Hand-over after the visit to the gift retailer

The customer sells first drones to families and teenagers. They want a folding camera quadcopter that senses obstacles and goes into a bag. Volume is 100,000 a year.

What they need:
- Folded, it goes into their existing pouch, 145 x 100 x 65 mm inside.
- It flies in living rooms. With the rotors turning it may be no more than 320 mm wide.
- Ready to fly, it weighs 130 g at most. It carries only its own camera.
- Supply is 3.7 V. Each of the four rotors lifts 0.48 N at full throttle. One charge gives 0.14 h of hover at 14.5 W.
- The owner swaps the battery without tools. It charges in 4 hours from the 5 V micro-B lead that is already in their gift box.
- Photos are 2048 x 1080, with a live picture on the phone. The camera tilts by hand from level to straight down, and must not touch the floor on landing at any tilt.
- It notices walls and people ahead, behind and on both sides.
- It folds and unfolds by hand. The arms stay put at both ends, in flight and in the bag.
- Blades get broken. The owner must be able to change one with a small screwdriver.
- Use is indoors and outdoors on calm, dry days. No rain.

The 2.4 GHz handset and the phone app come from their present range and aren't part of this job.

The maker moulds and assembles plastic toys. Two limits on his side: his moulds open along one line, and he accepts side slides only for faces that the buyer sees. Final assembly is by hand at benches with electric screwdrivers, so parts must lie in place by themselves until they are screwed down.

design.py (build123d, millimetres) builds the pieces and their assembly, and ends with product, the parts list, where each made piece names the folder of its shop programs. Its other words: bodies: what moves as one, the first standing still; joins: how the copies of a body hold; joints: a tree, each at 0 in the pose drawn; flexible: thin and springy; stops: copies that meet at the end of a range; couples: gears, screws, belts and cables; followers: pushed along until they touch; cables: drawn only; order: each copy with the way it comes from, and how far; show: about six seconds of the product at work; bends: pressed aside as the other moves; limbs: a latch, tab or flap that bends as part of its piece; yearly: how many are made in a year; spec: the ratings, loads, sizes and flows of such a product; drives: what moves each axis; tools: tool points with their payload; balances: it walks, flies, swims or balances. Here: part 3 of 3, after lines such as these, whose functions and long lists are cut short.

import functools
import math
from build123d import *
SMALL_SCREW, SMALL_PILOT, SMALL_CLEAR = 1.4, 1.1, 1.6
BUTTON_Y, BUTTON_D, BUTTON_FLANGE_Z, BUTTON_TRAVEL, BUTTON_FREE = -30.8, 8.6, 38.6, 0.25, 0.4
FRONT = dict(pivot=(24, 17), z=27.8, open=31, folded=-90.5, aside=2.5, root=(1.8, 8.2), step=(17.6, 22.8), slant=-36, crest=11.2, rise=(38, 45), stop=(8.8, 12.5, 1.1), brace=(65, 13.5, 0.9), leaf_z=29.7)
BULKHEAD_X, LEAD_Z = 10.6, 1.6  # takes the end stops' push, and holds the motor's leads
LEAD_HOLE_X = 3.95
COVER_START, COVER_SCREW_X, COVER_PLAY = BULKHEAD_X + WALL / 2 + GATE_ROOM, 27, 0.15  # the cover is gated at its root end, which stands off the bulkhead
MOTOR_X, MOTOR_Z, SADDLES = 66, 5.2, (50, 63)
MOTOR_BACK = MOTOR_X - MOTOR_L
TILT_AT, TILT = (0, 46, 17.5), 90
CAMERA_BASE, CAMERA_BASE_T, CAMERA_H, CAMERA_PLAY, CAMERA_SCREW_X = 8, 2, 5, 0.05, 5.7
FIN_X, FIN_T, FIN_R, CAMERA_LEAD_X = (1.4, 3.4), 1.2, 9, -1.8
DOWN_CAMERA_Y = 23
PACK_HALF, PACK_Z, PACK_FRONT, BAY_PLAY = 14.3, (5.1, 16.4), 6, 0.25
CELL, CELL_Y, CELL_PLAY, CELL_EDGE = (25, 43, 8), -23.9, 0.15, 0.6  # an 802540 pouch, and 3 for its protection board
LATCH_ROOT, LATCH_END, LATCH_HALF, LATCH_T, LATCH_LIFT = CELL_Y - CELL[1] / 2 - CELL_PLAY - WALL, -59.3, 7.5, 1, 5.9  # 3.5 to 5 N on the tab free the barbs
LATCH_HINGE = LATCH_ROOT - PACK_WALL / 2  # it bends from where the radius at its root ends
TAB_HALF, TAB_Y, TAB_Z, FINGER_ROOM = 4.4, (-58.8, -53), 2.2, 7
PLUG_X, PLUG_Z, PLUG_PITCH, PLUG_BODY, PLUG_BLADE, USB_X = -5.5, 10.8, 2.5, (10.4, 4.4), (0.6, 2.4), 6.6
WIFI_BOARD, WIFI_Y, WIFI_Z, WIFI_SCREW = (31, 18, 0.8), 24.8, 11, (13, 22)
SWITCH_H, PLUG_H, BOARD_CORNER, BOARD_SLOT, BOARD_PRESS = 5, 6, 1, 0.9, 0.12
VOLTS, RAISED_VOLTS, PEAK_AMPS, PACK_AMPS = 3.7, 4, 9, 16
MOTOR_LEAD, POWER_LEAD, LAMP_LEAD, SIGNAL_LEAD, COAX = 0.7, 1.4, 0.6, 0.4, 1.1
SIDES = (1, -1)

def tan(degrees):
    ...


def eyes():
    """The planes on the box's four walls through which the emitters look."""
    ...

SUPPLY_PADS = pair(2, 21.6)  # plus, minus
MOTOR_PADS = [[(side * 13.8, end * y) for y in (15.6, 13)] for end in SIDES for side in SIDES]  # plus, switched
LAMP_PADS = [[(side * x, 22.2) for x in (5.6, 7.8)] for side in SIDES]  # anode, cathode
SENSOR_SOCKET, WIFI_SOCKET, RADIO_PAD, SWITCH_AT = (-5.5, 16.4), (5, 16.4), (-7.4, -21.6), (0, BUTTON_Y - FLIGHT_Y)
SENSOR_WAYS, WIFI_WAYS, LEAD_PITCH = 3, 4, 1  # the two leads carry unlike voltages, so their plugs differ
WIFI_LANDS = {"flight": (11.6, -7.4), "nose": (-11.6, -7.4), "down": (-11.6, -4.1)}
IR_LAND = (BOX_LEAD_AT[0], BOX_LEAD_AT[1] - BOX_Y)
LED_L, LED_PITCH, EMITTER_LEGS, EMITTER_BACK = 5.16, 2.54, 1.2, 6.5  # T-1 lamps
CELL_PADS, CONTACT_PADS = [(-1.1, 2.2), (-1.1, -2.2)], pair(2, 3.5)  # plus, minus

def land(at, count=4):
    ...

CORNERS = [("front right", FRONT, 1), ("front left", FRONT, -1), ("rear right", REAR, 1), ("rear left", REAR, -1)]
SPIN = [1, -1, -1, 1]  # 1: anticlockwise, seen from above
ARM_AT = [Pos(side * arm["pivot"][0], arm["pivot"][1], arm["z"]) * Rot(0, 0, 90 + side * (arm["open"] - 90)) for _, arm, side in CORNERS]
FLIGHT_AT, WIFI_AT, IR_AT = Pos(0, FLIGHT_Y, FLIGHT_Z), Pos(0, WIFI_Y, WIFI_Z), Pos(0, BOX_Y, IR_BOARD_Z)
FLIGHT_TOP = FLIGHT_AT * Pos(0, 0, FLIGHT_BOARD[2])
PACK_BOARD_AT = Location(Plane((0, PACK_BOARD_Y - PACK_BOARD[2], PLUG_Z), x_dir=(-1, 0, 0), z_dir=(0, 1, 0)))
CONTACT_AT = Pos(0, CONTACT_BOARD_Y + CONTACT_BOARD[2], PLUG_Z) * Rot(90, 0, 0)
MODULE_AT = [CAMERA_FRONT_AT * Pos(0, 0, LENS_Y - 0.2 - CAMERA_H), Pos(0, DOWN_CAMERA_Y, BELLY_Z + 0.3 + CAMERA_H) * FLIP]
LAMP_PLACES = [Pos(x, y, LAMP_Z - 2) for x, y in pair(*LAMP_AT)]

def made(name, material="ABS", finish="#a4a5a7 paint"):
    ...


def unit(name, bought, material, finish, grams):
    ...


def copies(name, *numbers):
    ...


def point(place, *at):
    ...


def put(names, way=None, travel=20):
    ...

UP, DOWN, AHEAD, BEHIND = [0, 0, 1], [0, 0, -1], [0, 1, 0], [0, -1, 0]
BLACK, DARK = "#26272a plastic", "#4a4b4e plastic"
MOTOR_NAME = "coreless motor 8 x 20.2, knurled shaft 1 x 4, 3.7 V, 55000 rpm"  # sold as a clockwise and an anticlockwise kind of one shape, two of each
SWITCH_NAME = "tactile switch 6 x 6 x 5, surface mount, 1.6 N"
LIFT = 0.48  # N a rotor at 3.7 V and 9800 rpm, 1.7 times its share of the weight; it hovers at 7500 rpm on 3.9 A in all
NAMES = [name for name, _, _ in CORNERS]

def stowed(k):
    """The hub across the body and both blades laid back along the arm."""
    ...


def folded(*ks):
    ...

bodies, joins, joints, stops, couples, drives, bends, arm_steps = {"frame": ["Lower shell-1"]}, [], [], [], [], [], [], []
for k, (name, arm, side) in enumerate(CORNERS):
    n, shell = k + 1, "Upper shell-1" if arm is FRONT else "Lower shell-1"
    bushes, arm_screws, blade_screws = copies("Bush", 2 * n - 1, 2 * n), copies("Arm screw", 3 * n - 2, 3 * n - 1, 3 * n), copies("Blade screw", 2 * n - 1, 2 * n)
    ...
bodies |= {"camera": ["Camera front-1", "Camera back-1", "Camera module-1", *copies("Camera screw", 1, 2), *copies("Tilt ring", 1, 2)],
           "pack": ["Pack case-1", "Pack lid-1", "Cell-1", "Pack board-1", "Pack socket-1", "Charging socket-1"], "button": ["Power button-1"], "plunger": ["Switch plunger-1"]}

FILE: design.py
# The plugs hold by their contacts and ribs and pull out by hand, the sleeves are shrunk on, the cell sits on double-sided tape, and the lid is welded ultrasonically on a bead that melts away
joins += [["Lamp lens right-1", "Upper shell-1", "glue"], ["Lamp lens left-1", "Upper shell-1", "glue"], ["Lamp-1", "Lamp lens right-1", "glue"], ["Lamp-2", "Lamp lens left-1", "glue"],
          *([part, "Infrared board-1", "solder"] for part in [*copies("Emitter", 1, 2, 3, 4), "Receiver-1"]), *([f"Emitter sleeve-{n}", f"Emitter-{n}", "press"] for n in (1, 2, 3, 4)),
          *([part, "Flight board-1", "solder"] for part in ["Switch-1", "Lead socket-1", "Sensor socket-1"]), ["Lead plug-1", "Lead socket-1", "press"], ["Sensor plug-1", "Sensor socket-1", "press"],
          ["Camera module-1", "Camera front-1", "glue"], ["Flow camera-1", "Belly cover-1", "glue"], ["Contact board-1", "Belly cover-1", "press"], ["Contact header-1", "Contact board-1", "solder"],
          ["Pack socket-1", "Pack board-1", "solder"], ["Charging socket-1", "Pack board-1", "solder"], ["Cell-1", "Pack case-1", "glue"], ["Pack lid-1", "Pack case-1", "weld"]]
joints += [{"name": "camera tilt", "type": "hinge", "on": "frame", "moves": "camera", "at": TILT_AT, "axis": [-1, 0, 0], "range": [0, TILT], "holds_by": ["Tilt ring-1", "Camera cradle-1"]},
           {"name": "pack", "type": "slide", "on": "frame", "moves": "pack", "at": [0, CELL_Y, PLUG_Z], "axis": BEHIND, "range": [0, 70], "comes_out": True,
            "after": {"latch": LATCH_LIFT}, "holds_by": ["Pack socket-1", "Contact header-1"]},  # the blades grip it, and the latch's barbs in the belly cover lock it
           {"name": "button", "type": "slide", "on": "frame", "moves": "button", "at": [0, BUTTON_Y, BUTTON_FLANGE_Z], "axis": DOWN, "range": [-BUTTON_FREE, BUTTON_TRAVEL],
            "holds_by": "hand"},  # it rests on the switch, whose dome pushes it back
           {"name": "plunger", "type": "slide", "on": "frame", "moves": "plunger", "at": point(FLIGHT_TOP, *SWITCH_AT, SWITCH_H), "axis": DOWN, "range": [0, BUTTON_TRAVEL]}]
stops += [{"joint": "camera tilt", "at": 0, "between": ["Camera back-1", "Camera cradle-1"]}, {"joint": "camera tilt", "at": TILT, "between": ["Camera back-1", "Lower shell-1"]},
          {"joint": "pack", "at": 0, "between": ["Pack case-1", "Belly cover-1"]}, {"joint": "latch", "at": LATCH_LIFT, "between": ["latch", "Pack lid-1"]},
          {"joint": "button", "at": -BUTTON_FREE, "between": ["Power button-1", "Upper shell-1"]}]
limbs = [{"name": "latch", "of": "Pack case-1", "box": [[-LATCH_HALF - 0.3, LATCH_END - 0.3, TAB_Z - 0.3], [LATCH_HALF + 0.3, LATCH_HINGE, PACK_Z[0] + LATCH_T + 0.3]],
              "at": [0, LATCH_HINGE, PACK_Z[0] + LATCH_T / 2], "axis": [-1, 0, 0], "range": [0, LATCH_LIFT]}]
followers = [{"joint": "plunger", "between": ["Switch plunger-1", "Power button-1"], "toward": -1}]


def run(body, bend, *corners):
    """The stations of a lead that lies along straight lines, with bends of one radius at their corners."""
    corners = [Vector(c) for c in corners]
    ways = [(b - a).normalized() for a, b in zip(corners, corners[1:])]
    stations = [(corners[0], ways[0])]
    for corner, a, b in zip(corners[1:], ways, ways[1:]):
        half = a.get_angle(b) / 2
        middle = corner + (b - a).normalized() * (bend / math.cos(math.radians(half)) - bend)
        stations += [(corner - a * bend * tan(half), a), *[(middle, (a + b).normalized())] * (half > 25), (corner + b * bend * tan(half), b)]
    return [[body, [round(v, 3) for v in at], [round(v, 3) for v in way]] for at, way in [*stations, (corners[-1], ways[-1])]]


def lead(d, colour, *runs):
    """Between two runs the lead hangs free, as slack for a hinge."""
    return {"d": d, "finish": f"{colour} plastic", "through": sum(runs, [])}


def motor_lead(k, n):
    """Lead n of motor k: along the arm, up through its root, round the pivot post to the top of the flight board."""
    (name, arm, side), lane, bend = CORNERS[k], SIDES[n], 3.4 * MOTOR_LEAD
    aside, low, root = arm["aside"], arm["root"][0] + LEAD_Z, arm["root"][1]
    x, y, z = point(FLIGHT_TOP, *MOTOR_PADS[k][n], 0)
    beam = [(MOTOR_BACK, 1.2, MOTOR_Z), (MOTOR_BACK - 5, 1.2, MOTOR_Z), (COVER_SCREW_X + 4, 2.5, MOTOR_Z + 0.3), (COVER_SCREW_X - 4, 2.5, MOTOR_Z), (BULKHEAD_X + 3, 0.5, low)]
    in_arm = [*((u, aside + v * lane, w) for u, v, w in beam), *[(BULKHEAD_X - 1.5, aside + 0.5 * lane, low)] * (aside > 0), (LEAD_HOLE_X, 0.5 * lane, low), (LEAD_HOLE_X, 0.5 * lane, root)]
    if arm is FRONT:
        in_body = [(24.5, 11.3, 42 + 0.5 * lane), (19, 7.2 + 0.6 * lane, 42 + 0.5 * lane), (abs(x), y, 35), (abs(x), y, z)]
    else:
        way, top = -36.9 + 0.5 * lane, z + 3.6 - 0.5 * lane
        in_body = [(22.5, way, 19.1), (16.3, way, 19.1), (16.3, way, top), (abs(x), y, top), (abs(x), y, z)]
    return lead(MOTOR_LEAD, (("white", "black"), ("red", "blue"))[SPIN[k] < 0][n], run(f"{name} arm", bend, *(point(ARM_AT[k], u, side * v, w) for u, v, w in in_arm)),
                run("frame", bend, *((side * u, v, w) for u, v, w in in_body)))


def supply_lead(n):
    start, (x, y, z), bend = point(CONTACT_AT, *CONTACT_PADS[n], 0), point(FLIGHT_TOP, *SUPPLY_PADS[n], 0), 3.2 * POWER_LEAD
    far, top = y + 2.1 * bend, z + 1.5 * bend
    return lead(POWER_LEAD, ("red", "black")[n], run("frame", bend, start, (x, far, start[2]), (x, far, top), (x, y, top), (x, y, z)))


def cell_lead(n):
    x, y, z = point(PACK_BOARD_AT, *CELL_PADS[n], 0)
    return lead(POWER_LEAD, ("red", "black")[n], run("pack", 0, (x, CELL_Y + CELL[1] / 2, z), (x, y, z)))


def lamp_lead(k, n):
    """Its loop over the flight board lets the top lie beside the body."""
    side, (x, y, z) = SIDES[k], point(FLIGHT_TOP, *LAMP_PADS[k][n], 0)
    leg, loop = point(LAMP_PLACES[k], -side * SIDES[n] * LED_PITCH / 2, -0.25, -1.9), side * (9.4 + n)
    return lead(LAMP_LEAD, ("red", "black")[n], run("frame", 2.4, leg, (leg[0], 45.5, leg[2]), (side * (12.4 + 2 * n), 40, 36), (x, 21, 37), (x, 13, 37),
                                                    (loop, 5, 37), (loop, -18, 37), (loop, -18, 32), (loop, 0, 32), (x, y, 32), (x, y, z)))


def signal_cores(n):
    """Core n of the Wi-Fi lead, the two cameras' leads and the sensor lead, which has three."""
    lane, top, bend = n - 1.5, WIFI_BOARD[2], 8 * SIGNAL_LEAD
    sensor, wifi = (point(FLIGHT_TOP, x + (n - (count - 1) / 2) * LEAD_PITCH, y, PLUG_H) for (x, y), count in ((SENSOR_SOCKET, SENSOR_WAYS), (WIFI_SOCKET, WIFI_WAYS)))
    flight, nose, down = (point(WIFI_AT, *land(WIFI_LANDS[name])[n], z) for name, z in (("flight", top), ("nose", top), ("down", 0)))
    box, flow = point(IR_AT, *land(IR_LAND)[n], 0), point(MODULE_AT[1], -CAMERA_BASE / 2, DOWN_CAMERA_Y - down[1], 1 - 0.45 * lane)
    x, y, z = CAMERA_LEAD_X + 0.5 * lane, TILT_AT[1], TILT_AT[2] + 2.6
    ways = [[run("frame", bend, wifi, (*wifi[:2], 38), (*flight[:2], 38), flight)],
            [run("camera", 0, (x, point(MODULE_AT[0])[1], z), (x, y - 6.6, z)), run("frame", bend, (x, 36.8, 26), (x, 36.8, 32.5), (*nose[:2], 32.5), nose)],
            [run("frame", bend / 2, flow, (*down[:2], flow[2]), down)],
            [run("frame", 2, sensor, (*sensor[:2], 34.5), (sensor[0], -20, 34.5), (box[0], -20, 39.3), (*box[:2], 39.3), box)]]  # its loop lets the top be lifted and unplugged
    return [lead(SIGNAL_LEAD, ("red", "black", "yellow", "white")[n], *runs) for runs in ways[:3 + (n < SENSOR_WAYS)]]


def aerials():
    """A quarter-wave wire for the radio, and a sleeve aerial on the Wi-Fi module's own coaxial socket; their free ends are taped to the shell"""
    wire, socket = point(FLIGHT_TOP, *RADIO_PAD, 0), point(WIFI_AT, 5, 5, WIFI_BOARD[2] + 2.4)
    return [lead(MOTOR_LEAD, "white", run("frame", 3, wire, (*wire[:2], 31), (-17.6, -24, 31), (-18, -12, 31))),
            lead(COAX, "black", run("frame", 4, socket, (*socket[:2], 32.5), (socket[0], 55, 32.5)))]


# Rails: VBAT, 3.7 V and 9 A at the peak, from the cell by the cell leads, the pack's socket (two blades of 7 A a pole), the contact board and the supply leads to the flight board.
#   +3V3, 0.15 A, from a linear regulator (its chips run down to 2.5 V), and +4V, 0.45 A, from a step-up converter that holds it while a climb pulls the cell down to 2.9 V.
#   Both are on the flight board; the power button or the controller holds them on, and without them the motor switches open.
#   VBUS, 5 V and 0.26 A, from the USB socket to the charger on the pack board.
# Motors 1 to 4 (front right, front left, rear right, rear left), 2.1 A each at full throttle: switches Q1 to Q4 on the flight board, by two motor leads each. No brakes, encoders or fan.
#   The controller reads each motor's own voltage between pulses. A blocked one gives none and draws 7 A (13.9 A in all); it is stopped within 0.2 s, its leads 20 K warmer.
#   The cell's protection board cuts off a short.
# Lamps: VBAT and switch Q5, by two lamp leads each. Gyro, barometer, radio and power button sit on the flight board; the white wire is the radio's aerial.
# Emitters and receiver: the infrared board, by the sensor lead (+3V3, ground, report; three-way plug). Wi-Fi board: by the Wi-Fi lead (+4V, ground, serial; four-way plug), with a coaxial aerial in the nose.
# Nose camera (USB) and flow camera (I2C): 3.3 V from the Wi-Fi board's own regulator, by a lead of four cores each.
cables = [*(motor_lead(k, n) for k in range(4) for n in (0, 1)), *(way(n) for way in (supply_lead, cell_lead) for n in (0, 1)), *(lamp_lead(k, n) for k in (0, 1) for n in (0, 1)),
          *(core for n in range(4) for core in signal_cores(n)), *aerials()]

product = {
    "name": "Folding camera quadcopter with obstacle sensor",
    "yearly": 100000,
    "balances": True,
    "pieces": {
        **made("Lower shell"), **made("Upper shell"), **made("Belly cover"), **made("Power button"), **made("Sensor cap"), **made("Sensor base", finish="grey plastic"),
        **made("Lamp lens right", "PC", "clear"), **made("Lamp lens left", "PC", "clear"),
        **made("Front arm right"), **made("Front arm left"), **made("Rear arm right"), **made("Rear arm left"), **made("Front arm cover"), **made("Rear arm cover"),
        **made("Pod cap", finish="chrome"), **made("Pinion", "acetal (POM)", "white plastic"), **made("Crown gear", "PA6", "white plastic"),
        "Detent leaf": {"folder": "detent_leaf", "material": "acetal (POM)", "finish": BLACK, "flexible": True},
        **made("Rotor shaft", "stainless steel 304", "stainless steel"), **made("Hub", finish=BLACK), **made("Hub plate", finish=BLACK), **made("Blade A", "PP", DARK), **made("Blade B", "PP", DARK),
        **made("Camera cradle", finish=BLACK), **made("Camera front", finish=BLACK), **made("Camera back", finish=BLACK),
        **made("Pack case", finish="#97989a plastic"), **made("Pack lid", finish="#97989a plastic"),
        **{name: piece for board in ("Flight", "Wifi", "Infrared", "Pack", "Contact") for name, piece in made(f"{board} board", "FR4", "green").items()},
        "Shell screw": {"bought": "TAPPING 1.7x6"}, "Sensor screw": {"bought": "TAPPING 1.7x7"}, "Pivot screw": {"bought": "TAPPING 1.7x8"},
        "Board screw": {"bought": "washer-head tapping screw 1.4 x 5, head 4", "material": "steel", "finish": "zinc steel", "grams": 0.11,
                        "threads": [{"male": True, "d": SMALL_SCREW, "pitch": -0.63, "from": [0, 0, 0], "to": [0, 0, -5]}]},
        "Cradle screw": {"bought": "TAPPING 1.4x5"}, **{name: {"bought": "TAPPING 1.4x4"} for name in ("Arm screw", "Camera screw", "Blade screw")},
        "Board ring": {"bought": "ORING 2.5x1"}, "Tilt ring": {"bought": "ORING 4x1"}, "Motor ring": {"bought": "ORING 5x1.5"},
        **unit("Motor", MOTOR_NAME, "steel, nickel plated", "nickel", 4.66), **unit("Motor shaft", MOTOR_NAME, "stainless steel", "steel", 0.18),
        **unit("Bush", "flanged sintered bush 1.5 x 3 x 2.5, flange 4 x 0.5", "sintered bronze, oil-soaked", "bronze", 0.1),
        **unit("Lamp", "white LED 3 mm, 3 V 20 mA, legs cropped", "epoxy", "white plastic", 0.1),
        **unit("Emitter", "infrared LED 3 mm, 940 nm, 1.3 V 20 mA, legs bent", "epoxy", "#8d93a3 plastic", 0.1),
        **unit("Emitter sleeve", "heat-shrink sleeve 3.2 x 4.5, black", "polyolefin", "black plastic", 0.01),
        **unit("Receiver", "infrared receiver 38 kHz, 3 V, top view", "epoxy", "white plastic", 0.15),
        **unit("Camera module", "camera module 8 x 8 x 5, 2048 x 1080, USB, 3.3 V 0.3 W", "plastic", "black plastic", 0.4),
        **unit("Flow camera", "optical flow camera module 8 x 8 x 5, I2C, 3.3 V 0.05 W", "plastic", "black plastic", 0.4),
        **unit("Switch", SWITCH_NAME, "pa6", "black plastic", 0.25), **unit("Switch plunger", SWITCH_NAME, "pom", "grey plastic", 0.034),
        **unit("Lead socket", "JST SH socket, 4 ways, top entry, 1 A", "pa6", "white plastic", 0.08), **unit("Lead plug", "JST SH plug, 4 ways, 1 A", "pa6", "white plastic", 0.06),
        **unit("Sensor socket", "JST SH socket, 3 ways, top entry, 1 A", "pa6", "white plastic", 0.07), **unit("Sensor plug", "JST SH plug, 3 ways, 1 A", "pa6", "white plastic", 0.05),
        **unit("Contact header", "blade battery connector, header, 4 ways, 2.5 mm pitch, 7 A a blade, 5000 matings", "pa6 body with gold-plated brass blades", "gold", 0.35),
        **unit("Pack socket", "blade battery connector, socket, 4 ways, 2.5 mm pitch, 7 A a blade, 5000 matings", "phosphor bronze in a plastic body", "black plastic", 0.3),
        **unit("Charging socket", "USB micro-B socket, upright, 5 V", "stainless steel", "steel", 0.25),
        **unit("Cell", "lithium polymer pouch cell 802540, 3.7 V, 650 mAh, 25 C, with protection board (overcurrent, voltage and thermistor cut-off)", "foil pouch, lithium polymer", "silver foil", 16.5)},
    "bodies": bodies, "joins": joins, "joints": joints, "stops": stops, "couples": couples, "followers": followers, "limbs": limbs, "bends": bends, "drives": drives, "cables": cables,
    "tools": [{"on": "Camera module-1", "at": point(MODULE_AT[0], 0, 0, CAMERA_H), "payload_kg": 0}],

    "order": [
        *arm_steps,
        {"group": "infrared board", "steps": [put("Infrared board-1"), put([*copies("Emitter", 1, 2, 3, 4), "Receiver-1"], UP, 10),
                                              *(put(f"Emitter sleeve-{n}", list(eye.z_dir), 6) for n, eye in enumerate(eyes(), 1))]},
        {"group": "obstacle box", "steps": [put("Sensor cap-1"), put("@infrared board", DOWN, 15), put("Sensor base-1", DOWN, 10)]},
        {"group": "top", "steps": [put("Upper shell-1"), put(["Lamp lens right-1", "Lamp lens left-1"], DOWN), put(copies("Lamp", 1, 2), DOWN), put("@obstacle box", UP, 15),
                                   put(copies("Sensor screw", 1, 2), DOWN, 30), put("Power button-1", DOWN, 25), put(copies("Board screw", 5, 6), DOWN, 15)]},
        {"group": "camera", "steps": [put("Camera front-1"), put("Camera module-1", BEHIND, 12), put("Camera back-1", BEHIND, 10), put(copies("Camera screw", 1, 2), BEHIND, 15),
                                      put("Tilt ring-1", [1, 0, 0], 6), put("Tilt ring-2", [-1, 0, 0], 6)]},
        {"group": "cradle", "steps": [put("Camera cradle-1"), put("@camera", UP)]},
        {"group": "flight board", "steps": [put("Flight board-1"), put(["Switch-1", "Switch plunger-1"], UP, 8), put(["Lead socket-1", "Sensor socket-1"], UP, 8)]},
        {"group": "contacts", "steps": [put("Contact board-1"), put("Contact header-1", BEHIND, 8)]},
        {"group": "belly", "steps": [put("Belly cover-1"), put("Flow camera-1", UP, 15), put("@contacts", UP, 15), put("Wifi board-1", UP, 12), put("Board screw-7", UP, 15)]},
        {"group": "pack board", "steps": [put("Pack board-1"), put(["Pack socket-1", "Charging socket-1"], AHEAD, 8)]},
        {"group": "pack", "steps": [put("Pack case-1"), put("Cell-1", UP, 15), put("@pack board", UP, 15), put("Pack lid-1", UP, 8)]},
        put("Lower shell-1"), put("@cradle", DOWN, 25), put(copies("Cradle screw", 1, 2), UP, 12),
        put(copies("Board ring", 1, 2, 3, 4), UP, 12), put("@flight board", UP, 15), put(copies("Board ring", 5, 6, 7, 8), UP, 12), put(copies("Board screw", 1, 2, 3, 4), UP, 15),
        # each arm is put on its post half folded, clear of its leaf, and its leads are soldered from above while the flight board lies open
        put(copies("Detent leaf", 3, 4), DOWN, 15), put("@rear right arm", DOWN, 25), put("@rear left arm", DOWN, 25), put("@belly", DOWN, 15), put(copies("Shell screw", 5, 6, 7, 8), DOWN, 15),
        put(["Lead plug-1", "Sensor plug-1"], UP, 10), put(copies("Detent leaf", 1, 2), UP, 12), put("@front right arm", UP, 40), put("@front left arm", UP, 40),
        put("@top", UP, 35), put(copies("Pivot screw", 1, 2) + copies("Shell screw", 1, 2, 3, 4), DOWN, 35),
        put("@pack", BEHIND, 75)],
    "show": [{"move": {f"{name} rotor": 1080 for name in NAMES} | {"camera tilt": TILT}, "seconds": 2, "steady": True},
             {"move": {joint: value + 1080 * joint.endswith("rotor") for k in range(4) for joint, value in stowed(k).items()} | {"camera tilt": 0}, "seconds": 0.7},
             {"move": folded(2, 3), "seconds": 0.7}, {"move": folded(0, 1), "seconds": 0.7},
             {"move": dict.fromkeys(folded(0, 1), 0), "seconds": 0.7}, {"move": dict.fromkeys(folded(2, 3), 0), "seconds": 0.7},
             {"move": {joint: 1080 * joint.endswith("rotor") for k in range(4) for joint in stowed(k)}, "seconds": 0.5}],
    "spec": {"grams": 100,
             "size": [250, 213, 55], "volts": VOLTS, "watts": 14.5, "run_hours": 0.14, "loads": [{"on": f"Hub-{n}", "newtons": LIFT, "way": UP} for n in (1, 2, 3, 4)]},
}
